Hello,

We sell small racing drones online, and our customers want one for winter, indoors: a mini FPV racing quadcopter of the 88 mm class (motor to motor across the diagonal), with live video from the nose. We expect to sell 25,000 a year at a middle price. Cost matters, but returns cost us more.

It ships by parcel post with its propellers on, so it must fit a tray 125 mm square and 40 mm deep. Ready to fly it should weigh no more than 100 g. It runs on 7.4 V. Please plan for six minutes in the air at an average of 22 W, and for full thrust of at least three times the weight.

Most returns are crash damage. Held by its middle, the craft must take 100 N up or down on the end of any arm without staying bent. A head-on knock shouldn't finish the camera. Customers must be able to change a propeller with one small hand tool, and nothing may shake loose in the post or in flight.

Batteries are swapped between heats, by hand and within ten seconds. Packs of one rating differ by about 1 mm either way in length, and all of them must sit tight.

Video goes out on 5.8 GHz at no more than 25 mW, the limit in our markets, with a view of at least 100 degrees. The craft must work with 2.4 GHz radios that use SBUS receivers, stop its motors when the signal is lost, and take its settings over an ordinary USB lead.

Our manufacturer mills, turns, laser-cuts and bends metal, die-casts, moulds plastics and rubber, prints prototypes, cuts gaskets and foams, anodises and paints, and has circuit boards made and populated. Motors, radios, batteries and fasteners come from the usual catalogues.

Please send us a proposal.

Regards,
Product manager

The designer's answer:

**What the numbers ask for**

Six minutes at 22 W is 2.2 Wh, which at 7.4 V is 297 mAh. A 300 mAh pack would last that long only if flown empty; with a fifth kept back it gives 4.8 minutes. The need is 2.2 Wh / 0.8 / 7.4 V = 372 mAh, so I take a two-cell pack of 380 mAh. I aim at 77.5 g and size the craft for 90 g, or 0.88 N. Each rotor then carries 0.22 N in hover and must reach 0.66 N. The hard structural case is 100 N on an arm end.

**Propellers and boards share the middle**

With 88 mm across the diagonal, neighbouring motors stand 62.2 mm apart. Two-inch propellers (50.8 mm) leave 11.4 mm between discs and sweep a 113 mm square. Three-inch ones would overlap.

The boards are 32 mm square, with M3 holes on a 25 mm square. Set square to the craft, their rounded corners would reach 21.2 mm toward each motor, but the discs begin at 18.6 mm and the upper board lies at blade height. Turned 45 degrees, the boards show the motors their flat edges at 16 mm and clear the discs by 2.6 mm.

**The battery goes underneath**

A pack on top of the stack would cover the upper board and overhang the blades: at the pack's ends the discs come within about 6 mm of the centreline, and the pack is 8.5 mm to each side. Under the plate it has free room. A 53 mm pack sits 7.2 mm behind centre, which offsets part of the camera's weight. The 380 mAh take a pack 15 mm high; at 12 mm the same length and width hold only 300.

The heights follow. Holder floor 2, pack 15 and play 0.5 put the plate's underside 17.5 mm above the floor. The craft stands on the holder, and the screws under the camera's wings stay 3 mm clear. The highest point is the propeller screws, at 37.3 mm.

**An arm that doesn't stay bent**

The weakest section is on a front arm, beside the arch between nose and camera post: 9.7 mm wide, 2 mm thick and 22 mm from the motor's axis. At 100 N the stress is 100 × 22 / (9.7 × 2² / 6) = 340 MPa. Aluminium 7075-T6 yields near 500 MPa, and the arch has a 6 mm radius to keep the local peak low.

A moulded nylon frame would suit the volume, but at 60 MPa it needs 2.4 times the thickness and is still only about half as stiff. Carbon laminate would save about 6 g (4.6 cm³ at 1.55 instead of 2.8 g/cm³). I give up those grams for a cheaper sheet that routes cleanly and takes countersinks without splitting.

The plate is routed in one set-up, underside up, then tumbled and anodised. All its features are cut from that side.

**Thrust, torque and current**

Small brushed motors are cheaper, but their brushes wear out and come back as returns. I use 1104 brushless outrunners, 7,500 rpm/V, driving directly.

Ideal hover power is T^1.5 / √(2ρA) = 1.5 W a rotor, so about 2.9 W at the shaft with a half-efficient propeller. At an estimated 17,500 rpm that is 1.6 mN m, against 3.8 rated. Full throttle is estimated at 34,000 rpm: 1.9 times the speed, 3.8 times the thrust, and 6 mN m against a peak of 8.9. Full throttle is therefore for bursts only.

Four motors at 3 A and 0.4 A for the electronics make 12.4 A; at 7 A each they make 28.4 A. A 3 A micro plug would overheat. An XT30 pair gives 15 A, and 30 A in bursts; the 50C pack (100C in bursts) gives 19 A and 38 A.

**Propellers that come off with one key**

The propellers are polycarbonate, which bends in a crash, and are moulded in two hands. Each is a push fit on the 1.5 mm shaft, which centres it, and two M2 screws 5 mm apart carry the torque: 8.9 mN m / 5 mm = 1.8 N each. The screws have a nylon locking patch, because liquid thread locker crazes polycarbonate. The hub is 4.2 mm high, so a 6 mm screw goes 1.8 mm into the bell and stops 0.5 mm above the winding.

**A nose that can be hit**

The camera, bought with its 25 mW transmitter, sits in a nylon cradle under two posts and looks up 17 degrees, so that it looks level when the craft leans forward to race. A snap-on cover closes the back.

Barbs alone shouldn't take a blow on the lens. The plate's nose therefore stands 0.2 mm behind the cover's hood, and the battery holder's stop 0.5 mm behind its back plate. Foam inside the cover keeps the camera from rattling.

**Changing packs by hand**

A strap is lighter than a holder, but slow and easily lost. The moulded nylon holder has a spring tongue with a square tooth 2 mm high. Between stop and tooth there are 57.2 mm. A 6 mm foam pad fills the rest and is squeezed by 0.8 mm with a 52 mm pack and by 2.8 mm with a 54 mm one. The model shows the shortest. A 4 mm pad in a bay of 55.8 mm would be squeezed by only 0.2 mm with the shortest. Under the tongue there is only 0.5 mm to the floor, so the craft is lifted to change the pack.

**Wires**

Motor leads run twisted along the arms and come up through the edge of the speed controller, where they are soldered from above. Six harness wires join the boards. The power leads pass through a comb on the battery holder, which takes the pull of unplugging and keeps the loop below the propellers. The receiver's aerial stands out behind the tail, also below them.

**Assembly and service**

1. Screw the motors to the plate, then fit the stack screws with their threaded spacers.
2. Hang the posts and the closed camera unit, then screw on the battery holder.
3. Fit the speed controller, solder the motor leads and add the standoffs.
4. Tape on the receiver, solder its wires and the camera's, and fit the flight controller.
5. Check motor order and direction by radio, with no USB lead in, then fit the propellers and the pack.

The stack hardware is nylon: light, and unable to short a board.

**Check against the brief**

- 88 mm class: met.
- Tray 125 mm square, 40 mm deep: the craft fits as modelled, at 113 mm and 37.3 mm; to be measured again with guards.
- 100 g: estimated at 90 g before guards, battery springs and moved backing, over my own aim of 77.5 g; to be weighed with them.
- Six minutes at 22 W: met by calculation. The pack holds 0.38 Ah × 7.4 V = 2.81 Wh. With a fifth kept back, 2.25 Wh / 22 W gives 6.1 minutes; to be tested in flight.
- Thrust three times the weight: estimated at 3.8, or 3.4 should the craft grow to 100 g; to be tested.
- 100 N on an arm: 340 MPa with the load on the motor's axis and about 435 with it on the pad's outer edge, against a yield near 500. The local peak at the arches makes that margin thin; to be tested.
- Head-on knock: backed in two places; to be tested. Side blows fall on the nylon posts alone, whose strength against them has to be worked out before release.
- Propeller change with one tool: met, two screws and one hexagon key.
- Nothing shakes loose: locking patches on motor and propeller screws; to be tested.
- Packs 1 mm longer or shorter: 52 to 54 mm all latch against the foam and squeeze it by at least 0.8 mm, but every pack has 0.5 mm of play at each side and 0.5 mm above, so not all sit tight: missed. Springs moulded into the side walls must take up the play by pressing the pack inward and down, and their shape and force have to be worked out; how tight the packs then sit, and how hard they latch, is to be tested. Change in ten seconds: to be tested.
- 25 mW and 100 degrees: met by the bought unit, at 25 mW and 120 degrees. The propeller tips come within about 51 degrees of the lens axis and may show in the upper corners. Whether the camera, once moved, sees past the guards is to be checked.
- SBUS radio: met by the bought receiver. Stop on lost signal: to be tested.
- USB: met, but the plug enters the rear left propeller's disc, so that propeller is taken off first. In case it isn't, the flight controller is set to keep all motors off for as long as it senses voltage from a lead. That is to be tested, with the propellers off, before any craft is released.
- Cost: not costed.

Two more trade-offs are mine. The propellers have no guards, which saves weight but leaves fingers and curtains exposed. Indoors that can't stand, so safe flight there is missed: they need guards round their open sides, within the 6 mm a side that the tray leaves, and the camera far enough forward to keep them outside the 100-degree view, with the plate's nose and the holder's stop moved up behind it. The guards, the battery springs and the camera's moved backing may add 10 g in all. The battery holder's two front screws lie under the speed controller, so a broken holder means taking the stack apart.

Not yet in the model that follows:

- Guards, with the camera and its backing moved forward to suit: no craft is released without them.
- Springs in the battery holder's side walls: these hold up release too, as the brief asks for packs that sit tight.

design.py (build123d, millimetres) builds the pieces and their assembly, and ends with product, the parts list, where each made piece names the folder of its shop programs. Its other words: bodies: what moves as one, the first standing still; joins: how the copies of a body hold; joints: a tree, each at 0 in the pose drawn; lifted: off the floor for this move; cables: drawn only; order: each copy with the way it comes from, and how far; show: about six seconds of the product at work; limbs: a latch, tab or flap that bends as part of its piece; yearly: how many are made in a year; spec: the ratings, loads, sizes and flows of such a product; drives: what moves each axis; balances: it walks, flies, swims or balances. Part 1 of 2:

FILE: design.py
"""88 mm FPV racing quadcopter. The nose points to -y, the craft's own left to +x."""
import math

from build123d import *


UP = (Align.CENTER, Align.CENTER, Align.MIN)
DOWN = (Align.CENTER, Align.CENTER, Align.MAX)
DRAFT = 1
SLIDE_DRAFT = 0.6
INSIDE_R = 0.4

VOLTS, BURST_AMPS = 7.4, 7  # of the pack, and of each motor

# Screws and nylon hardware
M2, M2_PITCH, M2_CLEAR = 2, 0.4, 2.2
M3, M3_PITCH, M3_CLEAR = 3, 0.5, 3.2
BUTTON_HEAD = (3.7, 1.3, 1.3)  # of the M2 screws: across, high, key
MOTOR_SCREW_L, PROP_SCREW_L, POST_SCREW_L = 4, 6, 6
STACK_SCREW_L, STACK_HEAD_D, COUNTERSINK_D = 12, 5.6, 5.8  # DIN 965, flush under the plate
TAPPING_D, TAPPING_L, TAPPING_HEAD, TAPPING_CLEAR = 2.2, 6.5, (4.2, 1.8), 2.4  # the battery holder's screws
POST_AF, POST_L = 4, 12
STANDOFF_AF, STANDOFF_L, STANDOFF_STUD, STANDOFF_DEPTH = 5.5, 5, 6, 4.4
SPACER_L = 5  # threaded, so that each holds its screw before the boards go on
NUT_H = 2.4

# Main plate
WHEELBASE = 88
ARM = WHEELBASE / 2
ARM_ANGLES = (225, 315, 45, 135)  # front right, front left, rear left, rear right
MOTOR_XY = ARM * math.cos(math.radians(45))
PLATE_T = 2
ARM_ROOT_W, ARM_TIP_W = 9.6, 5.8
PAD_R = 6.2
LUG_X, LUG_Y, LUG_R = 18, -29, 3
NOSE_Y = -19.2
BUTT_Y, BUTT_W, BUTT_R = -21.8, 10.4, 1  # the plate's nose stands behind the camera's hood and takes a blow on the lens
TAIL_Y = 25.5
ARCH_R, NECK_R, BLEND_R = 6, 2.2, 4
MOTOR_PCD, MOTOR_RELIEF = 9, 4
WINDOW_W, WINDOW_R, WINDOW_PITCH = 5, 2, 8  # four lightening windows under the stack
FIXING_X, FIXING_YS, PEG_Y = 11.8, (1, 19), -10  # the battery holder's screws and pegs

# Board stack, in its own axes: u points to the front left motor, v to the rear left
STACK_TURN = -45
STACK_PITCH = 25
STACK_R = STACK_PITCH / math.sqrt(2)
BOARD_W, BOARD_R = 32, 3.5
ESC_T, FC_T = 1.2, 1.6
USB_AT = (-4.4, 13.7)  # middle of the socket's shell
USB_W, USB_L, USB_H, USB_SHEET = 7.5, 5, 2.45, 0.3  # USB Micro-B receptacle, mouth 6.9 x 1.85
SH_WAYS, SH_PITCH = 6, 1  # JST SH
SH_W, SH_L, SH_H = 8, 4.25, 2.9
SH_MOUTH_W, SH_MOUTH_H, SH_MOUTH_L, SH_PLUG_OUT = 6.8, 1.8, 3, 2
FC_SOCKET_AT = (-11.2, 5.2)  # middle of the mouth
ESC_SOCKET_AT = (15.4, 0)
PHASE_HOLE_AT, PHASE_HOLE = 14.5, 1  # at the speed controller's edges; the motor leads come up through them and are soldered from above
PHASE_HOLES = ((-6.1, 6.1, 8.5), *[(-2.6, 0, 2.6)] * 3)  # along each edge, anticlockwise from the one with the socket
POWER_PADS, POWER_HOLE = ((1.4, -1.4), (-1.4, 1.4)), 2  # plus and minus of the speed controller
ROW_U, ROW_V, ROW_PITCH, ROW_WAYS, ROW_HOLE = 7.7, -14.1, 2.54, 7, 0.9  # the flight controller's two rows of solder holes
SUPPLY_PADS, SUPPLY_HOLE = ((2.2, 13.8), (7.2, 13.8)), 1.8  # its spare battery holes
SENSE_PAD = (-14.2, -1)  # the flight controller's pad for the red voltage wire

# Motor 1104, heights from its mounting face
MOTOR_D, MOTOR_H, SEAT_D = 14.1, 12.3, 8
BASE_H, BASE_RING_T, BASE_LEG_W, BASE_CHAMFER = 3.9, 0.8, 3.8, 0.8
BASE_HUB_D, BASE_RING_BORE = 6, 12.6
TUBE_D, TUBE_TOP, TUBE_BORE = 5.2, 9.3, 3.2
BEARING_BORE, BEARING_D, BEARING_H, BEARING_SPLIT = 1.5, 4, 2, 2.3  # 681XZZ
LOWER_BEARING_Z, UPPER_BEARING_Z = 1.4, TUBE_TOP - BEARING_H
STATOR_D, STATOR_H, STATOR_Z, TEETH = 11, 4, 5.1, 9
YOKE_D, TOOTH_W, SHOE_T, SHOE_ARC = 6.4, 1.1, 0.5, 30
COIL_FROM, COIL_TO, COIL_W, COIL_END = 3.3, 4.9, (2.2, 3.2), 0.9
RING_Z, RING_H = 4.3, 5.5
RING_BORE = 12.9  # the wall carries the magnets' flux
MAGNETS, MAGNET_ARC, MAGNET_H, AIR_GAP = 12, 24, 4.4, 0.2
BELL_LIP, BELL_WINDOW_D, SPOKES, SPOKE_W, SPOKE_T, SEAT_BOSS = 0.5, 13.1, 6, 1.8, 1.2, 2
SHAFT_D, SHAFT_FROM, SHAFT_TO = 1.5, 0.3, 16.1
WASHER_D, WASHER_T, CLIP_D, CLIP_T, GROOVE_D = 2.3, 0.2, 2.8, 0.3, 1.1
WASHER_Z = LOWER_BEARING_Z - WASHER_T
CLIP_Z = WASHER_Z - CLIP_T
LEAD_SLEEVE_D, LEAD_SLEEVE_BORE, LEAD_SLEEVE_L = 2.4, 2, 6.3
LEAD_SLEEVE_AT, LEAD_SLEEVE_Z, LEAD_SLEEVE_DIP = 7.3, 1.85, 5  # it starts at the base's window and dips toward the arm

PROP_D, BLADES = 50.8, 3
HUB_D, HUB_H, HUB_R, HUB_SCREW_PITCH = 9.2, 4.2, 0.5, 5  # its height keeps the screws' tips off the winding
HUB_BORE = SHAFT_D - 0.01  # a push fit, which centres it
HUB_SINK_D = 2.4  # this countersink takes the gate off the face that seats on the bell, and leads the shaft in
HUB_POCKET_D, HUB_POCKET_AT, HUB_POCKET_DEPTH = 1.6, 2.7, 2.9  # cored from below
BLADE_HALF = 6.6  # half the width of the twisted sheet that the outline is cut from
BLADE_SECTIONS = (  # radius, heights of trailing side, middle and leading side, thickness; 0
    (2, 0.8, 2.3, 2.5, 1.3),
    (6, 0.1, 3.0, 3.0, 1.2),
    (10, -0.3, 3.2, 4.3, 1.15),
    (14, -0.5, 3.1, 4.4, 1.15),
    (18, -0.5, 3.0, 4.1, 1.15),
    (22, -0.2, 2.9, 3.6, 1.15),
    (26, 0, 2.9, 3.2, 1.15),
)
BLADE_EDGE, BLADE_RIM_R = 0.7, 0.35
LEADING_EDGE = ((2.8, 3), (6, 4.6), (9, 5.2), (12, 5.45), (16, 5.5), (20, 5.35), (PROP_D / 2, 4.6))
TRAILING_EDGE = ((2.8, -2.9), (6, -4.8), (9, -5.5), (12, -5.7), (16, -5.6), (20, -5.45), (PROP_D / 2, -5.05))
TIP_R = (1, 2)  # leading and trailing corner
PROP_ANGLES = (-24, 80, -69, 28)
SPIN = (1, -1, 1, -1)  # 1 is anticlockwise from above

# Camera, in its own axes: z along the lens, 0 on the cradle's face, y up the face
CAMERA_TILT = 17
LENS_Y, LENS_Z = -33.8, 15  # where the lens axis leaves the face
CRADLE_W, CRADLE_TOP, CRADLE_SHELF, CRADLE_DEPTH, CRADLE_WALL = 18.6, 8.1, -7.2, 9.6, 1
FOOT_Y, WING_ROOT_X, WING_R, WING_T, WING_HOLE = -36, 10.1, 2.2, 1.2, 2.4
FOOT_RIB, FOOT_RECESS, RIB_PROUD, RIB_POINT = 2.2, 0.3, 0.15, -6.2
CHEEK_R, FINGER_PROUD, SCALLOP_Y, SCALLOP_R, SCALLOP_DEPTH = 0.8, 0.35, -5.9, 1, 0.5
LENS_HOLE = 10.4
NOTCH = ((-6.7, CRADLE_TOP + 1), (-4.6, 0), (0.9, 0), (0.9, CRADLE_TOP + 1))
SLOT_YS, SLOT_W, SLOT_FROM = (2, -3.3), 1.2, 4.2
CATCH_AT, BARB = 8.65, 0.45
COVER_AT, COVER_T, COVER_W = 7.6, 1, 16.1
HOOD_X, HOOD_H, HOOD_DEPTH = (-COVER_W / 2, 4), 3.2, 2.4
HOOD_GROOVES, GROOVE_W, GROOVE_DEPTH = (-5.8, 1.7), 2.2, 0.3
HOOD_RIB_X, WIRE_X, WIRE_NOTCH = -3.5, -0.5, 1.2  # the rib bears on the plate's nose; the video wire comes in at the top
LENS_D, LENS_OUT, BARREL_D, GLASS_D = 10, 6.2, 9.2, 5.2
LENS_SEAT_W, LENS_PILOT = 11, LENS_HOLE - 0.2
CAMERA_BOARD_W, CAMERA_BOARD_H, CAMERA_BOARD_T = 15, 14, 0.8
CAMERA_BOARD_AT, VTX_AT = 2.2, 4.4
SHIELD_X, SHIELD_W, SHIELD_H = 2, 10, 1.8  # the transmitter's can
CUSHION_W, CUSHION_H, CUSHION_T, CUSHION_Y = 8, 4, 2, 1.5  # foam, squeezed by 30%
KEY_W, KEY_H = 9, 2.2  # the cover's rib under the can
VENT_YS, VENT_L, VENT_W = (-1.6, -3.8), 7, 1.2
LEAD_AT, LEAD_HOLE, AERIAL_AT, AERIAL_HOLE = (-4.8, -0.6), (3.6, 2.2), (-1.1, 5.9), (2.8, 1.6)

# Battery and its holder
BATTERY_W, BATTERY_H, BATTERY_FRONT, BATTERY_L, BATTERY_R = 17, 15, -18.3, 52, 2  # the shortest pack; longer ones reach up to 2 mm further into the foam
SLEEVE_T, CAP_L = 0.3, 4
LEAD_EXITS = (6.5, 9.5)  # heights at which the red and the black lead leave the cap's left side
HOLDER_WALL, HOLDER_FLOOR, HOLDER_PLAY = 1.2, 2, 0.5
HOLDER_BANDS = ((-14, -4), (7, 23))
RAIL_W, SKIRT_H, SPINE_W, MOUTH_L, MOUTH_FLARE = 4.5, 4, 12, 3, 0.6
BOSS_D, BOSS_H, BOSS_HOLE, BOSS_DEPTH, PEG_D, PEG_H = 4.6, 6.5, 1.8, 5.3, 2.2, 1.6
STOP_H, STOP_T = 8.4, 2.3  # it also backs the camera's cover
PAD_W, PAD_H, PAD_T, PAD_SQUEEZE = 10, 6, 6, 0.8  # foam on the stop: it takes up the packs' lengths and presses them against the latch
TONGUE_ROOT, TONGUE_T, TONGUE_SLOT = 11, 1.5, 1
LATCH_H, LATCH_CREST, LATCH_RAMP, LATCH_TAB = 2, 0.8, 30, 2.5  # square toward the pack; a finger on the tab frees it
COMB_XS, COMB_Y, COMB_W, COMB_T, COMB_THROAT = (-18.5, -15), 31, 4, 2, 1.3  # grips the red and the black power lead
STOP_Y = BATTERY_FRONT - PAD_T + PAD_SQUEEZE
LATCH_Y = BATTERY_FRONT + BATTERY_L

# Receiver, plugs and wires
RECEIVER_W, RECEIVER_T, RECEIVER_H, RECEIVER_Y = 17, 3.4, 9, 23.3
WHIP_D, WHIP_L, WHIP_AT, WHIP_SWING, WHIP_DROOP = 1.2, 31, (7, 2.5), 25, 5  # a quarter wave in a stiff sleeve, behind the tail and under the propellers
TAPE_T, TAPE_CORNER = 1, 0.5
XT_W, XT_H, XT_PITCH, XT_PIN, XT_WALL = 10.2, 5.2, 5, 2, 0.6  # XT30U
XT_SOCKET_L, XT_NOSE, XT_PLUG_L, XT_CUP_D, XT_CUP_L = 9.4, 5.5, 4.5, 2.6, 2.5
XT_AT, PLUG_GRIP = (-5.5, 43.2, 6.3), 0.04
XH_W, XH_H, XH_L, XH_PITCH = 8.2, 4.1, 7.5, 2.5  # JST XH, three ways
XH_AT = (12.5, 37.7, 0.5)
PHASE_D, POWER_D, HARNESS_D, SIGNAL_D, CAMERA_LEAD_D, THIN_D = 0.9, 1.8, 0.7, 0.7, 1.8, 0.6

# Heights above the floor
WING_Z = 4.3  # leaves the pack its height under the plate; the craft stands on the battery holder
POST_Z = WING_Z + WING_T
PLATE_Z = POST_Z + POST_L
DECK_Z = PLATE_Z + PLATE_T
ESC_Z = DECK_Z + SPACER_L
STANDOFF_Z = ESC_Z + ESC_T
FC_Z = STANDOFF_Z + STANDOFF_L
NUT_Z = FC_Z + FC_T

CAMERA = Location((0, LENS_Y, LENS_Z), (90 - CAMERA_TILT, 0, 0))
LEVEL = Plane(CAMERA.inverse())  # the floor, in the camera's axes
STACK = Rot(0, 0, STACK_TURN)


def polar(r, angle):
    return r * math.cos(math.radians(angle)), r * math.sin(math.radians(angle))


MOTORS = [polar(ARM, a) for a in ARM_ANGLES]
MOTOR_HOLES = [polar(MOTOR_PCD / 2, a) for a in (0, 90, 180, 270)]
STACK_HOLES = [polar(STACK_R, a) for a in (270, 90, 0, 180)]  # front, rear, left, right
LUGS = [(-LUG_X, LUG_Y), (LUG_X, LUG_Y)]
WING_HOLES = [LEVEL.from_local_coords((x, y, WING_Z + WING_T / 2)) for x, y in LUGS]
HUB_HOLES = [(-HUB_SCREW_PITCH / 2, 0), (HUB_SCREW_PITCH / 2, 0)]
HUB_POCKETS = [(0, -HUB_POCKET_AT), (0, HUB_POCKET_AT)]
FIXINGS = [(side * FIXING_X, y) for y in FIXING_YS for side in (-1, 1)]
PEGS = [(-FIXING_X, PEG_Y), (FIXING_X, PEG_Y)]
WINDOWS = [polar(WINDOW_PITCH / math.sqrt(2), a) for a in (0, 90, 180, 270)]


def corners(sketch, *places):
    """The sketch's vertices nearest to these places and to their mirror images in x."""
    return [sketch.vertices().sort_by_distance((side * x, y, 0))[0] for x, y in places for side in (-1, 1)]


def sector(inner, outer, arc):
    with BuildSketch(mode=Mode.PRIVATE) as part:
        Circle(outer)
        Circle(inner, mode=Mode.SUBTRACT)
        Polygon((0, 0), polar(2 * outer, -arc / 2), polar(2 * outer, arc / 2), align=None, mode=Mode.INTERSECT)
    return part.sketch


def hexagon(across_flats, height):
    """A hexagon bar with turned ends, its corners along x."""
    with BuildPart(mode=Mode.PRIVATE) as bar:
        Cylinder(0.59 * across_flats, height, align=UP)
        chamfer(bar.edges().filter_by(GeomType.CIRCLE), 0.06 * across_flats)
        with BuildSketch():
            RegularPolygon(across_flats / 2, 6, major_radius=False)
        extrude(amount=height, mode=Mode.INTERSECT)
    return bar.part


def ring(bore, d, height):
    with BuildPart() as part:
        Cylinder(d / 2, height, align=UP)
        Hole(bore / 2)
    return part.part


# ---------------------------------------------------------------- frame

def plate_outline():
    arch_x = LUG_X - LUG_R
    with BuildSketch(mode=Mode.PRIVATE) as outline:
        web = [(arch_x, NOSE_Y), (arch_x, LUG_Y), (LUG_X, LUG_Y), (MOTOR_XY, -MOTOR_XY)]
        Polygon(*web, (0, 0), *[(-x, y) for x, y in reversed(web)], align=None)
        fillet(corners(outline, web[0]), ARCH_R)
        Polygon((0, 0), (TAIL_Y, TAIL_Y), (-TAIL_Y, TAIL_Y), align=None)
        butt = [(BUTT_W / 2, BUTT_Y), (BUTT_W / 2 + NOSE_Y - BUTT_Y, NOSE_Y)]
        Polygon(*butt, (0, 0), *[(-x, y) for x, y in reversed(butt)], align=None)
        fillet(corners(outline, butt[0]), BUTT_R)
        RectangleRounded(BOARD_W, BOARD_W, BOARD_R, rotation=STACK_TURN)
        with PolarLocations(0, 4, ARM_ANGLES[0]):
            Polygon((0, -ARM_ROOT_W / 2), (ARM, -ARM_TIP_W / 2), (ARM, ARM_TIP_W / 2), (0, ARM_ROOT_W / 2), align=None)
        with Locations(*MOTORS):
            Circle(PAD_R)
        with Locations(*LUGS):
            Circle(LUG_R)
        root = polar(BOARD_W / 2 + 0.5, 30)
        pad = (MOTOR_XY - 2, MOTOR_XY - PAD_R)
        fillet(corners(outline, root, (root[0], -root[1]), pad, (pad[0], -pad[1])), BLEND_R)
        fillet(corners(outline, (LUG_X + LUG_R, LUG_Y), (MOTOR_XY - PAD_R, LUG_Y - 1), butt[1], pad[::-1], (TAIL_Y - ARM_TIP_W, TAIL_Y)), NECK_R)
    return outline.sketch


def make_main_plate():
    with BuildPart() as plate:
        extrude(plate_outline(), amount=PLATE_T)
        with BuildSketch():
            with Locations(*WINDOWS):
                RectangleRounded(WINDOW_W, WINDOW_W, WINDOW_R, rotation=STACK_TURN)
        extrude(amount=PLATE_T, mode=Mode.SUBTRACT)
        with Locations(*MOTORS):
            Hole(MOTOR_RELIEF / 2)
            with Locations(*MOTOR_HOLES):
                Hole(M2_CLEAR / 2)
        with Locations(*LUGS):
            Hole(M2_CLEAR / 2)
        with Locations(*FIXINGS, *PEGS):
            Hole(TAPPING_CLEAR / 2)
        with Locations(*STACK_HOLES), Locations(Rot(180, 0, 0)):
            CounterSinkHole(M3_CLEAR / 2, COUNTERSINK_D / 2, counter_sink_angle=90)
    return plate.part


def holder_trough(grow=0, floor=HOLDER_FLOOR):
    """The battery's room, drawn along y and opening upward with draft; grow adds the wall."""
    half = BATTERY_W / 2 + HOLDER_PLAY + grow
    flare = (PLATE_Z - floor) * math.tan(math.radians(DRAFT))
    with BuildSketch(Plane.XZ, mode=Mode.PRIVATE) as section:
        Polygon((-half, floor), (half, floor), (half + flare, PLATE_Z), (-half - flare, PLATE_Z), align=None)
        fillet(section.vertices().group_by(Axis.Y)[0], 0.6 + grow)
    return section.sketch


def holder_room():
    """The trough with its flared mouth."""
    mouth = HOLDER_BANDS[1][1]
    with BuildPart(mode=Mode.PRIVATE) as room:
        loft([Pos(0, mouth - MOUTH_L) * holder_trough(), Pos(0, mouth) * holder_trough(MOUTH_FLARE)])
        front, *_, rear = room.faces().sort_by(Axis.Y)
        extrude([front, rear], amount=BATTERY_L)
    return room.part


def make_battery_holder():
    """Two bands under a pair of rails. A spine joins the bands, turns up as the battery's stop and ends in a spring tongue that latches behind it."""
    front, rear = HOLDER_BANDS[0][0], HOLDER_BANDS[1][1]
    rail_x = BATTERY_W / 2 + HOLDER_PLAY + RAIL_W
    under, crest = HOLDER_FLOOR - TONGUE_T, HOLDER_FLOOR + LATCH_H
    neck = TONGUE_ROOT - under
    with BuildPart() as holder:
        for start, end in HOLDER_BANDS:
            with BuildSketch():
                with Locations((0, (start + end) / 2)):
                    Rectangle(2 * rail_x, end - start)
            extrude(amount=PLATE_Z, taper=-DRAFT)
        with Locations((0, (front + rear) / 2, PLATE_Z)):  # skirts stiffen the rails
            Box(2 * rail_x, rear - front, SKIRT_H, align=DOWN)
        extrude(holder_trough(HOLDER_WALL, 0), amount=2 * rear, both=True, mode=Mode.INTERSECT)
        with BuildSketch(Plane.XY.offset(PLATE_Z)):
            with Locations((0, (front + rear) / 2)):
                RectangleRounded(2 * rail_x, rear - front + 2 * HOLDER_WALL, 1)
        extrude(amount=-HOLDER_WALL)
        with BuildSketch(Plane.XY.offset(PLATE_Z)):  # screw bosses
            with Locations(*[(0, y) for y in FIXING_YS]):
                SlotCenterToCenter(2 * FIXING_X, BOSS_D)
        extrude(amount=-BOSS_H, taper=DRAFT)
        with BuildSketch(Plane.XY.offset(PLATE_Z)) as comb:  # its throats face the plate, so that a pull on the plug seats the leads
            tip, near, far = COMB_XS[0] - COMB_W / 2 - 0.5, COMB_Y - COMB_W / 2 + 0.4, COMB_Y + COMB_W / 2 + 0.4
            Polygon((0, FIXING_YS[1]), (0, far), (tip, far), (tip, near), (-rail_x + 0.5, near), (-rail_x + 0.5, FIXING_YS[1]), align=None)
            fillet(comb.vertices().group_by(Axis.X)[0], 1)
            with Locations(*[(x, COMB_Y) for x in COMB_XS]):
                Circle(POWER_D / 2, mode=Mode.SUBTRACT)
                Rectangle(COMB_THROAT, COMB_W, align=(Align.CENTER, Align.MAX), mode=Mode.SUBTRACT)
            fillet([comb.vertices().sort_by_distance((x + side * COMB_THROAT / 2, near, 0))[0] for x in COMB_XS for side in (-1, 1)], INSIDE_R)
        extrude(amount=-COMB_T)
        add(holder_room(), mode=Mode.SUBTRACT)
        with Locations((0, STOP_Y - STOP_T, 0)):
            Box(SPINE_W, neck - STOP_Y + STOP_T, HOLDER_FLOOR, align=(Align.CENTER, Align.MIN, Align.MIN))
        with Locations((0, neck, 0)):
            Box(SPINE_W + 2 * TONGUE_SLOT, rear, HOLDER_FLOOR, align=(Align.CENTER, Align.MIN, Align.MIN), mode=Mode.SUBTRACT)
        with BuildSketch(Plane.YZ) as tongue:
            foot = LATCH_Y + LATCH_CREST + LATCH_H / math.tan(math.radians(LATCH_RAMP))
            Polygon((neck, 0), (TONGUE_ROOT, under), (foot + LATCH_TAB, under), (foot + LATCH_TAB, HOLDER_FLOOR), (foot, HOLDER_FLOOR),
                    (LATCH_Y + LATCH_CREST, crest), (LATCH_Y, crest), (LATCH_Y, HOLDER_FLOOR), (neck, HOLDER_FLOOR), align=None)
            fillet(tongue.vertices().sort_by_distance((TONGUE_ROOT, under, 0))[0], 1)
        extrude(amount=SPINE_W / 2, both=True)
        with BuildSketch(Plane.XY.offset(HOLDER_FLOOR)):
            with Locations((0, STOP_Y - STOP_T / 2)):
                Rectangle(SPINE_W, STOP_T)
        extrude(amount=STOP_H, taper=SLIDE_DRAFT)
        fillet(holder.edges().filter_by(Axis.X).sort_by_distance((0, STOP_Y, HOLDER_FLOOR))[0], INSIDE_R)
        with Locations(*[(x, y, PLATE_Z) for x, y in FIXINGS]):
            Hole(BOSS_HOLE / 2, BOSS_DEPTH)
        with Locations(*[(x, y, PLATE_Z) for x, y in PEGS]):
            Cylinder(PEG_D / 2, PEG_H, align=UP)
        chamfer(holder.edges().group_by(Axis.Z)[-1], 0.3)
    return holder.part


def make_battery_pad():
    with BuildPart() as pad:
        with BuildSketch():
            RectangleRounded(PAD_W, PAD_H, TAPE_CORNER)
        extrude(amount=PAD_T)
    return pad.part


def make_receiver_tape():
    with BuildPart() as tape:
        with BuildSketch():
            RectangleRounded(RECEIVER_W, RECEIVER_T, TAPE_CORNER)
        extrude(amount=TAPE_T)
    return tape.part


# ---------------------------------------------------------------- propellers

def blade_section(radius, trailing, middle, leading, thickness):
    """A cambered section across the blade, thickest in the middle."""
    with BuildSketch(Plane.YZ.offset(radius), mode=Mode.PRIVATE) as section:
        with BuildLine():
            camber = ThreePointArc((-BLADE_HALF, trailing), (0, middle), (BLADE_HALF, leading), mode=Mode.PRIVATE)
            stations = ((0, BLADE_EDGE), (0.5, thickness), (1, BLADE_EDGE))
            top, under = [ThreePointArc(*[camber @ t + (camber % t).rotate(Axis.Z, turn) * thick / 2 for t, thick in stations]) for turn in (90, -90)]
            Line(top @ 0, under @ 0)
            Line(top @ 1, under @ 1)
        make_face()
    return section.sketch


def blade_outline():
    with BuildSketch(mode=Mode.PRIVATE) as outline:
        with BuildLine():
            leading, trailing = Spline(*LEADING_EDGE), Spline(*TRAILING_EDGE)
            Line(leading @ 0, trailing @ 0)
            Polyline(leading @ 1, (PROP_D, 0), trailing @ 1)
        make_face()
        Circle(PROP_D / 2, mode=Mode.INTERSECT)
        for side, radius in zip((1, -1), TIP_R):
            fillet(outline.vertices().sort_by_distance((PROP_D / 2, side * BLADE_HALF, 0))[0], radius)
    return outline.sketch


def make_propeller_ccw():
    with BuildPart() as blade:
        loft([blade_section(*row) for row in BLADE_SECTIONS])
        extrude(blade_outline(), amount=2 * HUB_H, both=True, mode=Mode.INTERSECT)
        fillet([edge for edge in blade.edges() if abs((edge % 0.5).Z) < 0.8 and edge.center().X > HUB_D / 2], BLADE_RIM_R)
    with BuildPart() as propeller:
        with BuildSketch():
            Circle(HUB_D / 2)
        extrude(amount=HUB_H, taper=DRAFT)
        fillet(propeller.edges().group_by(Axis.Z)[-1], HUB_R)
        with PolarLocations(0, BLADES):
            add(blade.part)
        with Locations(Rot(180, 0, 0)):
            CounterSinkHole(HUB_BORE / 2, HUB_SINK_D / 2, counter_sink_angle=90)
        with Locations(*HUB_HOLES):
            Hole(M2_CLEAR / 2)
        with Locations(*HUB_POCKETS):
            Cylinder(HUB_POCKET_D / 2, HUB_POCKET_DEPTH, align=UP, mode=Mode.SUBTRACT)
    return propeller.part


def make_propeller_cw():
    with BuildPart() as propeller:
        add(make_propeller_ccw())
        mirror(about=Plane.XZ, mode=Mode.REPLACE)
    return propeller.part


# ---------------------------------------------------------------- camera

def cradle_pocket():
    """The camera's room between the front wall and the catches; it opens upward."""
    with BuildPart(mode=Mode.PRIVATE) as pocket:
        rise = CRADLE_TOP - CRADLE_SHELF + 2
        flare = rise * math.tan(math.radians(SLIDE_DRAFT))
        for y, grow in ((CRADLE_SHELF, 0), (CRADLE_SHELF + rise, flare)):
            with BuildSketch(Plane.XZ.offset(-y)) as section:
                with Locations((0, -(CRADLE_WALL + CATCH_AT) / 2 - 0.05)):
                    Rectangle(COVER_W + 0.1 + 2 * grow, CATCH_AT - CRADLE_WALL - 0.1 + 2 * grow)
                fillet(section.vertices().group_by(Axis.Y)[-1], INSIDE_R)
        loft()
    return pocket.part


def cradle_block():
    with BuildPart(mode=Mode.PRIVATE) as block:
        with Locations((0, CRADLE_TOP, 0)):
            Box(CRADLE_W - 0.1, 3 * CRADLE_TOP, CRADLE_DEPTH, align=(Align.CENTER, Align.MAX, Align.MAX))
        draft(block.faces().filter_by(Axis.Z, reverse=True), Plane.XY, SLIDE_DRAFT)
    return block.part


def cradle_scallop():
    """Cut from the cheeks' rear edges, just over the wings."""
    with BuildPart(mode=Mode.PRIVATE) as scallop:
        with Locations((0, SCALLOP_Y, SCALLOP_DEPTH - SCALLOP_R - CRADLE_DEPTH)):
            Cylinder(SCALLOP_R, CRADLE_W + 4 * CHEEK_R, rotation=(0, 90, 0))
    return scallop.part


def make_camera_cradle():
    half = COVER_W / 2 + 0.05
    finger_y, finger_w = sum(SLOT_YS) / 2, SLOT_YS[0] - SLOT_YS[1] - SLOT_W
    with BuildPart() as cradle:
        add(cradle_block())
        fillet(cradle.faces().sort_by(Axis.Z)[-1].edges().filter_by(Axis.Y), 0.4)
        with BuildSketch():  # the middle rib runs up the face to a point
            Polygon((0, RIB_POINT), *[(side * FOOT_RIB / 2, y) for side, y in ((-1, CRADLE_SHELF), (-1, -CRADLE_TOP - 1), (1, -CRADLE_TOP - 1), (1, CRADLE_SHELF))], align=None)
        extrude(amount=RIB_PROUD)
        with BuildSketch(Plane.XZ.offset(-finger_y)):  # the fingers thicken toward their tips
            Polygon((CRADLE_W / 2 - 0.2, -SLOT_FROM), (CRADLE_W / 2 - 0.2, -CRADLE_DEPTH), (CRADLE_W / 2 + FINGER_PROUD, -CRADLE_DEPTH), (CRADLE_W / 2 - 0.05, -SLOT_FROM), align=None)
            mirror(about=Plane.YZ)
        extrude(amount=finger_w / 2 - 0.15, both=True)
        with BuildSketch(Plane(LEVEL.from_local_coords((0, FOOT_Y, POST_Z)), x_dir=LEVEL.x_dir, z_dir=-LEVEL.y_dir)):  # the cheeks blend into the wings
            Rectangle(CRADLE_W - 0.2 + 2 * CHEEK_R, CHEEK_R, align=(Align.CENTER, Align.MIN))
            with GridLocations(CRADLE_W - 0.2 + 2 * CHEEK_R, 0, 2, 1), Locations((0, CHEEK_R)):
                Circle(CHEEK_R, mode=Mode.SUBTRACT)
        extrude(amount=-CRADLE_W)
        split(bisect_by=Plane.XY.offset(-CRADLE_DEPTH))
        add(cradle_scallop(), mode=Mode.SUBTRACT)
        with BuildSketch(LEVEL.offset(POST_Z)):  # upright foot under the leaning face
            with Locations((0, FOOT_Y)):
                Rectangle(2 * CRADLE_W, 2 * CRADLE_W, align=(Align.CENTER, Align.MIN))
        extrude(amount=2 * CRADLE_W, mode=Mode.INTERSECT)
        with BuildSketch(LEVEL.offset(POST_Z)):  # the foot stands back between the cheeks and a middle rib
            with Locations(*[(side * (half + FOOT_RIB / 2) / 2, FOOT_Y) for side in (-1, 1)]):
                Rectangle(half - FOOT_RIB / 2, 2 * FOOT_RECESS)
        extrude(amount=CRADLE_TOP, mode=Mode.SUBTRACT)
        with BuildSketch(LEVEL.offset(WING_Z)):  # base with its two wings
            reach = math.hypot(LUG_X - WING_ROOT_X, LUG_Y - FOOT_Y)
            lean = math.degrees(math.atan2(LUG_Y - FOOT_Y, LUG_X - WING_ROOT_X) - math.asin(WING_R / reach))
            dx, dy = polar(WING_R, lean - 90)
            wing = [(WING_ROOT_X, FOOT_Y), (LUG_X + dx, LUG_Y + dy), (LUG_X, LUG_Y + WING_R)]
            Polygon(*wing, *[(-x, y) for x, y in reversed(wing)], align=None)
            with Locations(*LUGS):
                Circle(WING_R)
        extrude(amount=WING_T)
        with Locations(*WING_HOLES):  # they lean with the face, the way that their pins draw
            Cylinder(WING_HOLE / 2, 3 * WING_T, rotation=(90, 0, 0), mode=Mode.SUBTRACT)
        with BuildSketch(Plane.XY.offset(-CATCH_AT + 0.5)):  # open back, with a barb left on each finger
            with Locations((0, CRADLE_SHELF)):
                Rectangle(2 * half, 3 * CRADLE_TOP, align=(Align.CENTER, Align.MIN))
        extrude(amount=-CRADLE_DEPTH, mode=Mode.SUBTRACT)
        with BuildSketch(Plane.XZ.offset(-finger_y)):
            Polygon((half + 0.2, -CATCH_AT), (half - BARB, -CATCH_AT), (half - BARB, -CATCH_AT - 0.3), (half, -CRADLE_DEPTH), (half + 0.2, -CRADLE_DEPTH), align=None)
            mirror(about=Plane.YZ)
        extrude(amount=finger_w / 2, both=True)
        add(cradle_pocket(), mode=Mode.SUBTRACT)
        with BuildSketch(Plane.XY.offset(-SLOT_FROM)):
            with Locations(*[(0, y) for y in SLOT_YS]):
                Rectangle(2 * CRADLE_W, SLOT_W)
        extrude(amount=-CRADLE_DEPTH, taper=-DRAFT, mode=Mode.SUBTRACT)
        with BuildSketch():
            Circle(LENS_HOLE / 2)
            Polygon(*NOTCH, align=None)
        extrude(amount=-2 * CRADLE_WALL, mode=Mode.SUBTRACT)
    return cradle.part


def make_camera_cover():
    """Back plate, lid and the hood that shields the aerial."""
    back, top, bottom = -COVER_AT - COVER_T, CRADLE_TOP, CRADLE_SHELF + 0.1
    hood_w, hood_x = HOOD_X[1] - HOOD_X[0], sum(HOOD_X) / 2
    with BuildPart() as cover:
        with BuildSketch(Plane.XY.offset(back)):
            with Locations((0, (top + bottom) / 2)):
                Rectangle(COVER_W, top - bottom)
            with Locations(LEAD_AT):  # way for the camera lead, inboard of the edge that the barb holds
                SlotOverall(*LEAD_HOLE, mode=Mode.SUBTRACT)
            with Locations(*[(SHIELD_X, y) for y in VENT_YS]):  # vents over the transmitter's can
                SlotOverall(VENT_L, VENT_W, mode=Mode.SUBTRACT)
        extrude(amount=COVER_T)
        with BuildSketch(Plane.XY.offset(-COVER_AT)):
            with Locations((0, top - COVER_T / 2)):
                Rectangle(COVER_W, COVER_T)
        extrude(amount=COVER_AT - CRADLE_WALL - 0.1, taper=SLIDE_DRAFT)
        fillet(cover.edges().filter_by(Axis.X).sort_by_distance((0, top - COVER_T, -COVER_AT))[0], INSIDE_R)
        with BuildSketch(Plane.XY.offset(-COVER_AT)):  # this rib keeps the cover from sliding up out of the cradle
            with Locations((SHIELD_X, -SHIELD_W / 2 - 0.2)):
                Rectangle(KEY_W, COVER_T, align=(Align.CENTER, Align.MAX))
        extrude(amount=KEY_H, taper=2 * DRAFT)
        with BuildSketch(Plane.XY.offset(-COVER_AT)) as hood:
            with Locations((hood_x, top + HOOD_H)):
                Rectangle(hood_w, 2 * HOOD_H + 1, align=(Align.CENTER, Align.MAX))
            fillet(hood.vertices().group_by(Axis.Y)[-1], 0.6)
        extrude(amount=-HOOD_DEPTH)
        with BuildSketch(Plane.XY.offset(back)):  # recess for the whip
            with Locations((hood_x, top + HOOD_H - COVER_T)):
                RectangleRounded(hood_w - 2 * COVER_T, 2 * HOOD_H + 1 - 2 * COVER_T, 0.4, align=(Align.CENTER, Align.MAX))
            with Locations((HOOD_RIB_X, top)):
                Rectangle(COVER_T, 2 * HOOD_H, align=(Align.CENTER, Align.MAX), mode=Mode.SUBTRACT)
            with Locations((WIRE_X, top + HOOD_H)):
                Rectangle(WIRE_NOTCH, 3 * COVER_T)
        extrude(amount=-HOOD_DEPTH, mode=Mode.SUBTRACT)
        with Locations(*[(x, top + HOOD_H, -COVER_AT) for x in HOOD_GROOVES]):
            Box(GROOVE_W, 2 * HOOD_H, 2 * GROOVE_DEPTH, mode=Mode.SUBTRACT)
        with BuildSketch(Plane.XY.offset(back)):
            with Locations(AERIAL_AT):
                SlotOverall(*AERIAL_HOLE)
        extrude(amount=COVER_T, mode=Mode.SUBTRACT)
    return cover.part


def make_camera_lens():
    with BuildPart() as lens:
        with BuildSketch(Plane.XZ):
            Polygon((0, -CRADLE_WALL - 0.2), (LENS_PILOT / 2, -CRADLE_WALL - 0.2), (LENS_PILOT / 2, -0.3), (BARREL_D / 2, 0), (BARREL_D / 2, 2.6), (BARREL_D / 2 - 0.5, 2.6), (BARREL_D / 2 - 0.5, 3.4), (LENS_D / 2, 3.8), (LENS_D / 2, LENS_OUT - 0.3),
                    (LENS_D / 2 - 0.3, LENS_OUT), (LENS_D / 2 - 0.7, LENS_OUT), (LENS_D / 2 - 0.7, LENS_OUT - 0.2), (GLASS_D / 2 + 0.6, LENS_OUT - 0.5), (GLASS_D / 2 + 0.6, LENS_OUT - 0.7),
                    (GLASS_D / 2, LENS_OUT - 0.7), (GLASS_D / 2, LENS_OUT - 1.4), (0, LENS_OUT - 1.4), align=None)
        revolve(axis=Axis.Z)
        with Locations((0, 0, -CAMERA_BOARD_AT)):
            Box(LENS_SEAT_W, LENS_SEAT_W, CAMERA_BOARD_AT - CRADLE_WALL - 0.1, align=UP)
    return lens.part


def make_camera_glass():
    with BuildPart() as glass:
        with BuildSketch(Plane.XZ):
            with BuildLine():
                rim = Polyline((0, LENS_OUT - 0.1), (0, LENS_OUT - 1.4), (GLASS_D / 2, LENS_OUT - 1.4), (GLASS_D / 2, LENS_OUT - 0.7))
                TangentArc(rim @ 0, rim @ 1, tangent=(1, 0))
            make_face()
        revolve(axis=Axis.Z)
    return glass.part


def make_camera_board():
    with BuildPart() as board:
        with Locations((0, 0, -CAMERA_BOARD_AT)):
            Box(CAMERA_BOARD_W, CAMERA_BOARD_H, CAMERA_BOARD_T, align=DOWN)
        with Locations(*[(side * (CAMERA_BOARD_W / 2 - 1), 0, -VTX_AT) for side in (-1, 1)]):  # headers to the transmitter
            Box(1.6, 8, VTX_AT - CAMERA_BOARD_AT, align=UP)
    return board.part


def make_video_transmitter():
    """Board with its shielded radio."""
    with BuildPart() as board:
        with Locations((0, 0, -VTX_AT)):
            Box(CAMERA_BOARD_W, CAMERA_BOARD_H, CAMERA_BOARD_T, align=DOWN)
        with Locations((SHIELD_X, 0, -VTX_AT)):
            Box(SHIELD_W, SHIELD_W, SHIELD_H, align=DOWN)
    return board.part


def make_camera_cushion():
    """Presses the camera against the cradle's face and the cover against the barbs."""
    with BuildPart() as cushion:
        with BuildSketch():
            RectangleRounded(CUSHION_W, CUSHION_H, TAPE_CORNER)
        extrude(amount=CUSHION_T)
    return cushion.part


# ---------------------------------------------------------------- motor

def make_motor_base():
    with BuildPart() as base:
        Cylinder(MOTOR_D / 2, BASE_H, align=UP)
        chamfer(base.edges().group_by(Axis.Z)[0], BASE_CHAMFER)
        with BuildSketch() as windows:
            Circle(MOTOR_D)
            Circle(BASE_HUB_D / 2, mode=Mode.SUBTRACT)
            with PolarLocations(0, 2, 0, 180):
                Rectangle(3 * MOTOR_D, BASE_LEG_W, mode=Mode.SUBTRACT)
        extrude(amount=BASE_H - BASE_RING_T, mode=Mode.SUBTRACT)
        with BuildSketch():
            add(windows.sketch)
            Circle(BASE_RING_BORE / 2, mode=Mode.INTERSECT)
        extrude(amount=BASE_H, mode=Mode.SUBTRACT)
        Cylinder(BASE_HUB_D / 2, STATOR_Z, align=UP)
        Cylinder(TUBE_D / 2, TUBE_TOP, align=UP)
        Hole(TUBE_BORE / 2)
        with Locations((0, 0, LOWER_BEARING_Z + BEARING_H)):
            Cylinder(BEARING_D / 2, TUBE_TOP, align=DOWN, mode=Mode.SUBTRACT)
        with Locations((0, 0, UPPER_BEARING_Z)):
            Cylinder(BEARING_D / 2, TUBE_TOP, align=UP, mode=Mode.SUBTRACT)
        with Locations(*MOTOR_HOLES):
            Hole(M2 / 2)
    return base.part


def make_stator_core():
    with BuildPart() as core:
        with BuildSketch():
            Circle(YOKE_D / 2)
            with PolarLocations(0, TEETH):
                Rectangle(STATOR_D / 2 - SHOE_T / 2, TOOTH_W, align=(Align.MIN, Align.CENTER))
                add(sector(STATOR_D / 2 - SHOE_T, STATOR_D / 2, SHOE_ARC))
            Circle(TUBE_D / 2, mode=Mode.SUBTRACT)
        extrude(amount=STATOR_H)
    return core.part


def make_winding():
    with BuildPart() as coil:
        for radius, width in zip((COIL_FROM, COIL_TO), COIL_W):
            with BuildSketch(Plane.YZ.offset(radius)):
                with Locations((0, STATOR_H / 2)):
                    RectangleRounded(width, STATOR_H + 2 * COIL_END, COIL_END)
        loft()
        Box(STATOR_D, TOOTH_W, STATOR_H, align=UP, mode=Mode.SUBTRACT)
    with BuildPart() as winding:
        with Locations((0, 0, -COIL_END + 0.2)):  # the wires that join the coils
            Cylinder(COIL_FROM + 0.4, 0.5, align=UP)
            Hole(BASE_HUB_D / 2 + 0.1)
        with PolarLocations(0, TEETH):
            add(coil.part)
    return winding.part


def make_bearing_outer_ring():
    return ring(BEARING_SPLIT + 0.06, BEARING_D, BEARING_H)


def make_bearing_inner_ring():
    return ring(BEARING_BORE, BEARING_SPLIT, BEARING_H)


def make_bell_top():
    seam, rim, seat = RING_Z + RING_H, MOTOR_D / 2, SEAT_D / 2
    spigot = RING_BORE / 2 - 0.5
    with BuildPart() as top:
        with BuildSketch(Plane.XZ):
            Polygon((0, TUBE_TOP), (BEARING_SPLIT / 2, TUBE_TOP), (BEARING_SPLIT / 2, MOTOR_H - SPOKE_T), (seat, MOTOR_H - SPOKE_T), (spigot, seam), (spigot, TUBE_TOP),
                    (RING_BORE / 2, TUBE_TOP), (RING_BORE / 2, seam), (rim - 0.15, seam), (rim, seam + 0.15), (rim, seam + BELL_LIP), (seat, MOTOR_H), (0, MOTOR_H), align=None)
        revolve(axis=Axis.Z)
        with BuildSketch(Plane.XY.offset(seam)) as windows:
            Circle(BELL_WINDOW_D / 2)
            Circle(seat - 0.1, mode=Mode.SUBTRACT)
            with PolarLocations(seat, SPOKES, 180 / SPOKES):
                Rectangle(2 * seat, SPOKE_W, mode=Mode.SUBTRACT)
            fillet(windows.vertices(), 0.4)
        extrude(amount=MOTOR_H, mode=Mode.SUBTRACT)
        with Locations(*[(x, y, MOTOR_H) for x, y in HUB_HOLES]):
            Cylinder(M2 / 2 + 0.3, SEAT_BOSS, align=DOWN)
            Hole(M2 / 2)
        Hole(SHAFT_D / 2)
    return top.part


def make_rotor_ring():
    with BuildPart() as rotor:
        Cylinder(MOTOR_D / 2, RING_H, align=UP)
        chamfer(rotor.edges().filter_by(GeomType.CIRCLE), 0.1)
        Hole(RING_BORE / 2)
    return rotor.part


def make_magnet():
    with BuildPart() as magnet:
        extrude(sector(STATOR_D / 2 + AIR_GAP, RING_BORE / 2, MAGNET_ARC), amount=MAGNET_H)
    return magnet.part


def make_motor_shaft():
    with BuildPart() as shaft:
        with Locations((0, 0, SHAFT_FROM)):
            Cylinder(SHAFT_D / 2, SHAFT_TO - SHAFT_FROM, align=UP)
        chamfer(shaft.edges().filter_by(GeomType.CIRCLE), 0.2)
        with BuildSketch(Plane.XY.offset(CLIP_Z)):
            Circle(SHAFT_D)
            Circle(GROOVE_D / 2, mode=Mode.SUBTRACT)
        extrude(amount=CLIP_T, mode=Mode.SUBTRACT)
    return shaft.part


def make_shaft_washer():
    return ring(SHAFT_D, WASHER_D, WASHER_T)


def make_lead_sleeve():
    return ring(LEAD_SLEEVE_BORE, LEAD_SLEEVE_D, LEAD_SLEEVE_L)


def make_shaft_clip():
    with BuildPart() as clip:
        with BuildSketch():
            Circle(CLIP_D / 2)
            Circle(GROOVE_D / 2, mode=Mode.SUBTRACT)
            Polygon((0, 0), polar(CLIP_D, -50), polar(CLIP_D, 50), align=None, mode=Mode.SUBTRACT)
        extrude(amount=CLIP_T)
    return clip.part


# ---------------------------------------------------------------- boards and what plugs into them

def stack_board(thickness):
    with BuildPart() as board:
        with BuildSketch():
            RectangleRounded(BOARD_W, BOARD_W, BOARD_R)
        extrude(amount=thickness)
        with GridLocations(STACK_PITCH, STACK_PITCH, 2, 2):
            Hole(M3_CLEAR / 2)
    return board.part


def solder_hole(k, row=0):
    return ROW_U - k * ROW_PITCH, ROW_V + row * ROW_PITCH


def make_flight_controller():
    with BuildPart() as board:
        add(stack_board(FC_T))
        with Locations(*[solder_hole(k, row) for k in range(ROW_WAYS) for row in (0, 1)]):
            Hole(ROW_HOLE / 2)
        with Locations(*SUPPLY_PADS):
            Hole(SUPPLY_HOLE / 2)
    return board.part


def make_speed_controller():
    with BuildPart() as board:
        add(stack_board(ESC_T))
        with Locations(*POWER_PADS):
            Hole(POWER_HOLE / 2)
        for edge, row in enumerate(PHASE_HOLES):
            with Locations(Rot(0, 0, 90 * edge)), Locations(*[(PHASE_HOLE_AT, along) for along in row]):
                Hole(PHASE_HOLE / 2)
    return board.part


def make_usb_socket():
    """The mouth faces +y."""
    half, bevel = USB_W / 2, 0.9
    with BuildPart() as socket:
        with BuildSketch(Plane.XZ) as shell:
            Polygon((-half + bevel, 0), (half - bevel, 0), (half, bevel), (half, USB_H), (-half, USB_H), (-half, bevel), align=None)
            fillet(shell.vertices(), 0.45)
        extrude(amount=USB_L / 2, both=True)
        with BuildSketch(Plane.XZ.offset(-USB_L / 2)):
            add(shell.sketch_local)
            offset(amount=-USB_SHEET)
        extrude(amount=3.5, mode=Mode.SUBTRACT)
        with Locations((0, 0.3, USB_H - 0.9)):  # tongue
            Box(5, 3, 0.6)
        with BuildSketch(Plane.YZ):  # flared lip
            Polygon((USB_L / 2, USB_H - USB_SHEET), (USB_L / 2 + 0.6, USB_H + 0.1), (USB_L / 2 + 0.4, USB_H + 0.3), (USB_L / 2 - 0.1, USB_H), align=None)
        extrude(amount=half - 0.6, both=True)
        with Locations((-2.2, 0.6, USB_H), (2.2, 0.6, USB_H)):  # latch windows
            Box(0.8, 1.2, 2 * USB_SHEET, mode=Mode.SUBTRACT)
        with Locations((0, -USB_L / 2, 0)):
            Box(4.4, 0.8, 1.4, align=UP, mode=Mode.SUBTRACT)
            with GridLocations(0.65, 0, 5, 1):  # contact tails
                Box(0.25, 1.2, 0.9, align=UP)
    return socket.part

def make_harness_socket():
    """The mouth lies on x = 0 and faces +x."""
    with BuildPart() as socket:
        Box(SH_L, SH_W, SH_H, align=(Align.MAX, Align.CENTER, Align.MIN))
        with Locations((0, 0, SH_H / 2)):
            Box(2 * SH_MOUTH_L, SH_MOUTH_W, SH_MOUTH_H, mode=Mode.SUBTRACT)
        with Locations((-SH_L, 0, 0)), GridLocations(0, SH_PITCH, 1, SH_WAYS):
            Box(0.6, 0.35, SH_H - 0.4, align=UP, mode=Mode.SUBTRACT)
            Box(1.4, 0.2, 0.3, align=UP)  # contact tails
    return socket.part


def make_harness_plug():
    with BuildPart() as plug:
        with Locations((0, 0, SH_H / 2)):
            Box(SH_MOUTH_L, SH_MOUTH_W + PLUG_GRIP, SH_MOUTH_H, align=(Align.MAX, Align.CENTER, Align.CENTER))
            Box(SH_PLUG_OUT, SH_MOUTH_W + 0.2, SH_H - 0.3, align=(Align.MIN, Align.CENTER, Align.CENTER))
        with Locations((SH_PLUG_OUT, 0, SH_H / 2)):
            Box(0.8, SH_W, SH_H - 0.3, align=(Align.MAX, Align.CENTER, Align.CENTER))
            with GridLocations(0, SH_PITCH, 1, SH_WAYS):
                Box(1, 0.75, 0.9, mode=Mode.SUBTRACT)
    return plug.part


def make_receiver():
    with BuildPart() as receiver:
        Box(RECEIVER_W, RECEIVER_T, RECEIVER_H, align=UP)
        fillet(receiver.edges().filter_by(Axis.X), 0.6)
        with Locations(Pos(WHIP_AT[0], RECEIVER_T / 2, WHIP_AT[1]) * Rot(0, 0, -WHIP_SWING) * Rot(-90 - WHIP_DROOP, 0, 0) * Pos(0, 0, -WHIP_D)):
            Cylinder(WHIP_D / 2, WHIP_L + WHIP_D, align=UP)
    return receiver.part


# ---------------------------------------------------------------- battery

def battery_section(inset):
    with BuildSketch(Plane.XZ, mode=Mode.PRIVATE) as section:
        with Locations((0, BATTERY_H / 2)):
            RectangleRounded(BATTERY_W - 2 * inset, BATTERY_H - 2 * inset, BATTERY_R - inset)
    return section.sketch


def make_battery_sleeve():
    """Its closed front end lies on y = 0."""
    with BuildPart() as sleeve:
        extrude(battery_section(0), amount=-BATTERY_L)
        fillet(sleeve.faces().sort_by(Axis.Y)[0].edges(), 1)
        extrude(Pos(0, 1, 0) * battery_section(SLEEVE_T), amount=-BATTERY_L, mode=Mode.SUBTRACT)
        with BuildSketch(Plane.YZ):
            with Locations(*[(BATTERY_L - CAP_L / 2, z) for z in LEAD_EXITS]):
                Circle(POWER_D / 2)
        extrude(amount=BATTERY_W, mode=Mode.SUBTRACT)
    return sleeve.part


def make_battery_cell():
    thick = BATTERY_H / 2 - SLEEVE_T
    with BuildPart() as cell:
        Box(BATTERY_W - 2 * SLEEVE_T, BATTERY_L - CAP_L - 1, thick, align=(Align.CENTER, Align.MIN, Align.MIN))
        fillet(cell.edges().filter_by(Axis.Y), BATTERY_R - SLEEVE_T)
    return cell.part


def make_battery_cap():
    """Insulates the cells' tabs and grips the leads."""
    with BuildPart() as cap:
        extrude(battery_section(SLEEVE_T), amount=-CAP_L)
    return cap.part


def xt_section(inset):
    """Round on the minus side and square on the plus side, so that it goes in one way only."""
    with BuildSketch(Plane.YZ, mode=Mode.PRIVATE) as section:
        Rectangle(XT_W - 2 * inset, XT_H - 2 * inset)
        fillet(section.vertices().group_by(Axis.X)[0], XT_H / 2 - inset - 0.4)
    return section.sketch


def xt_poles(d, bore=0):
    with BuildSketch(Plane.YZ, mode=Mode.PRIVATE) as poles:
        with GridLocations(XT_PITCH, 0, 2, 1):
            Circle(d / 2)
            if bore:
                Circle(bore / 2, mode=Mode.SUBTRACT)
    return poles.sketch


def make_power_socket():
    """On the craft's lead; its solder cups stand out behind x = 0."""
    with BuildPart() as socket:
        extrude(xt_section(0), amount=XT_SOCKET_L)
        extrude(Pos(XT_SOCKET_L, 0) * xt_section(XT_WALL), amount=-XT_NOSE, mode=Mode.SUBTRACT)
        extrude(xt_poles(XT_PIN), amount=XT_SOCKET_L - 1)
        extrude(xt_poles(XT_CUP_D, POWER_D), amount=-XT_CUP_L)
    return socket.part


def make_battery_plug():
    """Its shoulder lies on x = 0."""
    with BuildPart() as plug:
        extrude(xt_section(XT_WALL - PLUG_GRIP / 2), amount=-XT_NOSE)
        extrude(xt_poles(XT_PIN), amount=-XT_NOSE, mode=Mode.SUBTRACT)
        extrude(xt_section(0), amount=XT_PLUG_L)
        extrude(Pos(XT_PLUG_L, 0) * xt_poles(XT_CUP_D, POWER_D), amount=XT_CUP_L)
    return plug.part


def make_balance_plug():
    """Its wires enter at y = 0."""
    with BuildPart() as plug:
        Box(XH_W, XH_L, XH_H, align=(Align.CENTER, Align.MIN, Align.MIN))
        with Locations((0, XH_L / 2, XH_H)), GridLocations(2 * XH_PITCH, 0, 2, 1):  # keys
            Box(0.8, XH_L, 0.7, align=UP)
        with Locations((0, 0, XH_H / 2), (0, XH_L, XH_H / 2)), GridLocations(XH_PITCH, 0, 3, 1):
            Box(1.6, 2, 1.8, mode=Mode.SUBTRACT)
    return plug.part


# ---------------------------------------------------------------- fasteners

def button_screw(d, length):
    across, high, key = BUTTON_HEAD
    with BuildPart() as screw:
        with BuildSketch(Plane.XZ):
            with BuildLine():
                side = Polyline((0.6 * key, high), (0, high), (0, -length), (0.38 * d, -length), (d / 2, 0.12 * d - length), (d / 2, 0), (across / 2, 0), (across / 2, 0.2 * high))
                RadiusArc(side @ 0, side @ 1, 0.55 * across)
            make_face()
        revolve(axis=Axis.Z)
        with BuildSketch(Plane.XY.offset(high)):
            RegularPolygon(key / 2, 6, major_radius=False)
        extrude(amount=-0.7 * high, mode=Mode.SUBTRACT)
    return screw.part


def make_motor_screw():
    return button_screw(M2, MOTOR_SCREW_L)


def make_propeller_screw():
    return button_screw(M2, PROP_SCREW_L)


def make_post_screw():
    return button_screw(M2, POST_SCREW_L)


def cross_recess(across):
    with BuildPart(mode=Mode.PRIVATE) as recess:
        Cone(0.1 * across, across / 2, across / 2, align=DOWN)
        with BuildSketch():
            with PolarLocations(0, 2, 0, 180):
                Rectangle(2 * across, across / 4)
        extrude(amount=-across, mode=Mode.INTERSECT)
    return recess.part


def make_stack_screw():
    """The top of its countersunk head lies on z = 0."""
    land, under = (COUNTERSINK_D - STACK_HEAD_D) / 2, (COUNTERSINK_D - M3) / 2
    with BuildPart() as screw:
        with BuildSketch(Plane.XZ):
            Polygon((0, 0), (0, -STACK_SCREW_L), (M3 / 2 - 0.4, -STACK_SCREW_L), (M3 / 2, 0.4 - STACK_SCREW_L), (M3 / 2, -under), (STACK_HEAD_D / 2, -land), (STACK_HEAD_D / 2, 0), align=None)
        revolve(axis=Axis.Z)
        add(cross_recess(M3), mode=Mode.SUBTRACT)
    return screw.part


def make_holder_screw():
    across, high = TAPPING_HEAD
    with BuildPart() as screw:
        Cylinder(across / 2, high, align=UP)
        fillet(screw.edges().group_by(Axis.Z)[-1], high / 2)
        with BuildSketch(Plane.XZ):
            Polygon((0, 0), (0, -TAPPING_L), (0.2, -TAPPING_L), (TAPPING_D / 2, 0.8 * TAPPING_D - TAPPING_L), (TAPPING_D / 2, 0), align=None)
        revolve(axis=Axis.Z)
        with Locations((0, 0, high)):
            add(cross_recess(TAPPING_D), mode=Mode.SUBTRACT)
    return screw.part


def make_camera_post():
    with BuildPart() as post:
        add(hexagon(POST_AF, POST_L))
        Hole(M2 / 2)
    return post.part


def make_stack_spacer():
    with BuildPart() as spacer:
        add(hexagon(STANDOFF_AF, SPACER_L))
        Hole(M3 / 2)
    return spacer.part


def make_stack_standoff():
    with BuildPart() as standoff:
        add(hexagon(STANDOFF_AF, STANDOFF_L))
        Cylinder(M3 / 2, STANDOFF_L + STANDOFF_STUD, align=UP)
        chamfer(standoff.edges().group_by(Axis.Z)[-1], 0.4)
        Cylinder(M3 / 2, STANDOFF_DEPTH, align=UP, mode=Mode.SUBTRACT)
    return standoff.part


def make_stack_nut():
    with BuildPart() as nut:
        add(hexagon(STANDOFF_AF, NUT_H))
        Hole(M3 / 2)
    return nut.part


# ---------------------------------------------------------------- places

STATORS = [Pos(x, y, DECK_Z) for x, y in MOTORS]
ROTORS = [Location((x, y, DECK_Z), (0, 0, a)) for (x, y), a in zip(MOTORS, PROP_ANGLES)]
FLIP = Rot(180, 0, 0)
FC_SOCKET = STACK * Location((*FC_SOCKET_AT, NUT_Z), (0, 0, 180))
ESC_SOCKET = STACK * Pos(*ESC_SOCKET_AT, ESC_Z) * FLIP
BATTERY = Pos(0, BATTERY_FRONT, HOLDER_FLOOR)
LEAD_SLEEVES = [Rot(0, 0, a) * Location((ARM - LEAD_SLEEVE_AT, 0, DECK_Z + LEAD_SLEEVE_Z), (0, -90 - LEAD_SLEEVE_DIP, 0)) for a in ARM_ANGLES]
POWER_SOCKET, BATTERY_PLUG = Pos(*XT_AT), Pos(*XT_AT) * Pos(XT_SOCKET_L, 0, 0)
BALANCE_PLUG = Location(XH_AT, (0, 0, -90))
BEARING_ZS = (LOWER_BEARING_Z, UPPER_BEARING_Z)

if __name__ == "__main__":
    base, core, winding, bell, rotor_ring, magnet = make_motor_base(), make_stator_core(), make_winding(), make_bell_top(), make_rotor_ring(), make_magnet()
    outer, inner, shaft, washer, clip = make_bearing_outer_ring(), make_bearing_inner_ring(), make_motor_shaft(), make_shaft_washer(), make_shaft_clip()
    ccw, cw, cell, lead_sleeve = make_propeller_ccw(), make_propeller_cw(), make_battery_cell(), make_lead_sleeve()
    motor_screw, prop_screw, post_screw, stack_screw, holder_screw = make_motor_screw(), make_propeller_screw(), make_post_screw(), make_stack_screw(), make_holder_screw()
    post, spacer, standoff, nut, socket, plug = make_camera_post(), make_stack_spacer(), make_stack_standoff(), make_stack_nut(), make_harness_socket(), make_harness_plug()
    assembly = Compound(children=[
        Pos(0, 0, PLATE_Z) * make_main_plate(),  # Main plate-1
        *[at * base for at in STATORS],  # Motor base
        *[at * Pos(0, 0, STATOR_Z) * core for at in STATORS],  # Stator core
        *[at * Pos(0, 0, STATOR_Z) * winding for at in STATORS],  # Winding
        *[at * Pos(0, 0, z) * outer for at in STATORS for z in BEARING_ZS],  # Bearing outer ring
        *[at * Pos(0, 0, z) * inner for at in ROTORS for z in BEARING_ZS],  # Bearing inner ring
        *[at * bell for at in ROTORS],  # Bell top
        *[at * Pos(0, 0, RING_Z) * rotor_ring for at in ROTORS],  # Rotor ring
        *[at * Location((0, 0, TUBE_TOP - MAGNET_H), (0, 0, k * 360 / MAGNETS)) * magnet for at in ROTORS for k in range(MAGNETS)],  # Magnet
        *[at * shaft for at in ROTORS],  # Motor shaft
        *[at * Pos(0, 0, WASHER_Z) * washer for at in ROTORS],  # Shaft washer
        *[at * Pos(0, 0, CLIP_Z) * clip for at in ROTORS],  # Shaft clip
        *[at * lead_sleeve for at in LEAD_SLEEVES],  # Lead sleeve
        *[at * Pos(x, y, -PLATE_T) * FLIP * motor_screw for at in STATORS for x, y in MOTOR_HOLES],  # Motor screw
        *[at * Pos(0, 0, MOTOR_H) * ccw for at in ROTORS[0::2]],  # Propeller CCW
        *[at * Pos(0, 0, MOTOR_H) * cw for at in ROTORS[1::2]],  # Propeller CW
        *[at * Pos(x, y, MOTOR_H + HUB_H) * prop_screw for at in ROTORS for x, y in HUB_HOLES],  # Propeller screw
        *[Pos(x, y, DECK_Z) * spacer for x, y in STACK_HOLES],  # Stack spacer
        STACK * Pos(0, 0, ESC_Z) * make_speed_controller(),  # Speed controller-1
        *[Pos(x, y, STANDOFF_Z) * standoff for x, y in STACK_HOLES],  # Stack standoff
        STACK * Pos(0, 0, FC_Z) * make_flight_controller(),  # Flight controller-1
        *[Pos(x, y, NUT_Z) * nut for x, y in STACK_HOLES],  # Stack nut
        *[Pos(x, y, PLATE_Z) * FLIP * stack_screw for x, y in STACK_HOLES],  # Stack screw
        *[Pos(x, y, DECK_Z) * holder_screw for x, y in FIXINGS],  # Holder screw
        STACK * Pos(*USB_AT, NUT_Z) * make_usb_socket(),  # USB socket-1
        *[at * socket for at in (FC_SOCKET, ESC_SOCKET)],  # Harness socket
        *[at * plug for at in (FC_SOCKET, ESC_SOCKET)],  # Harness plug
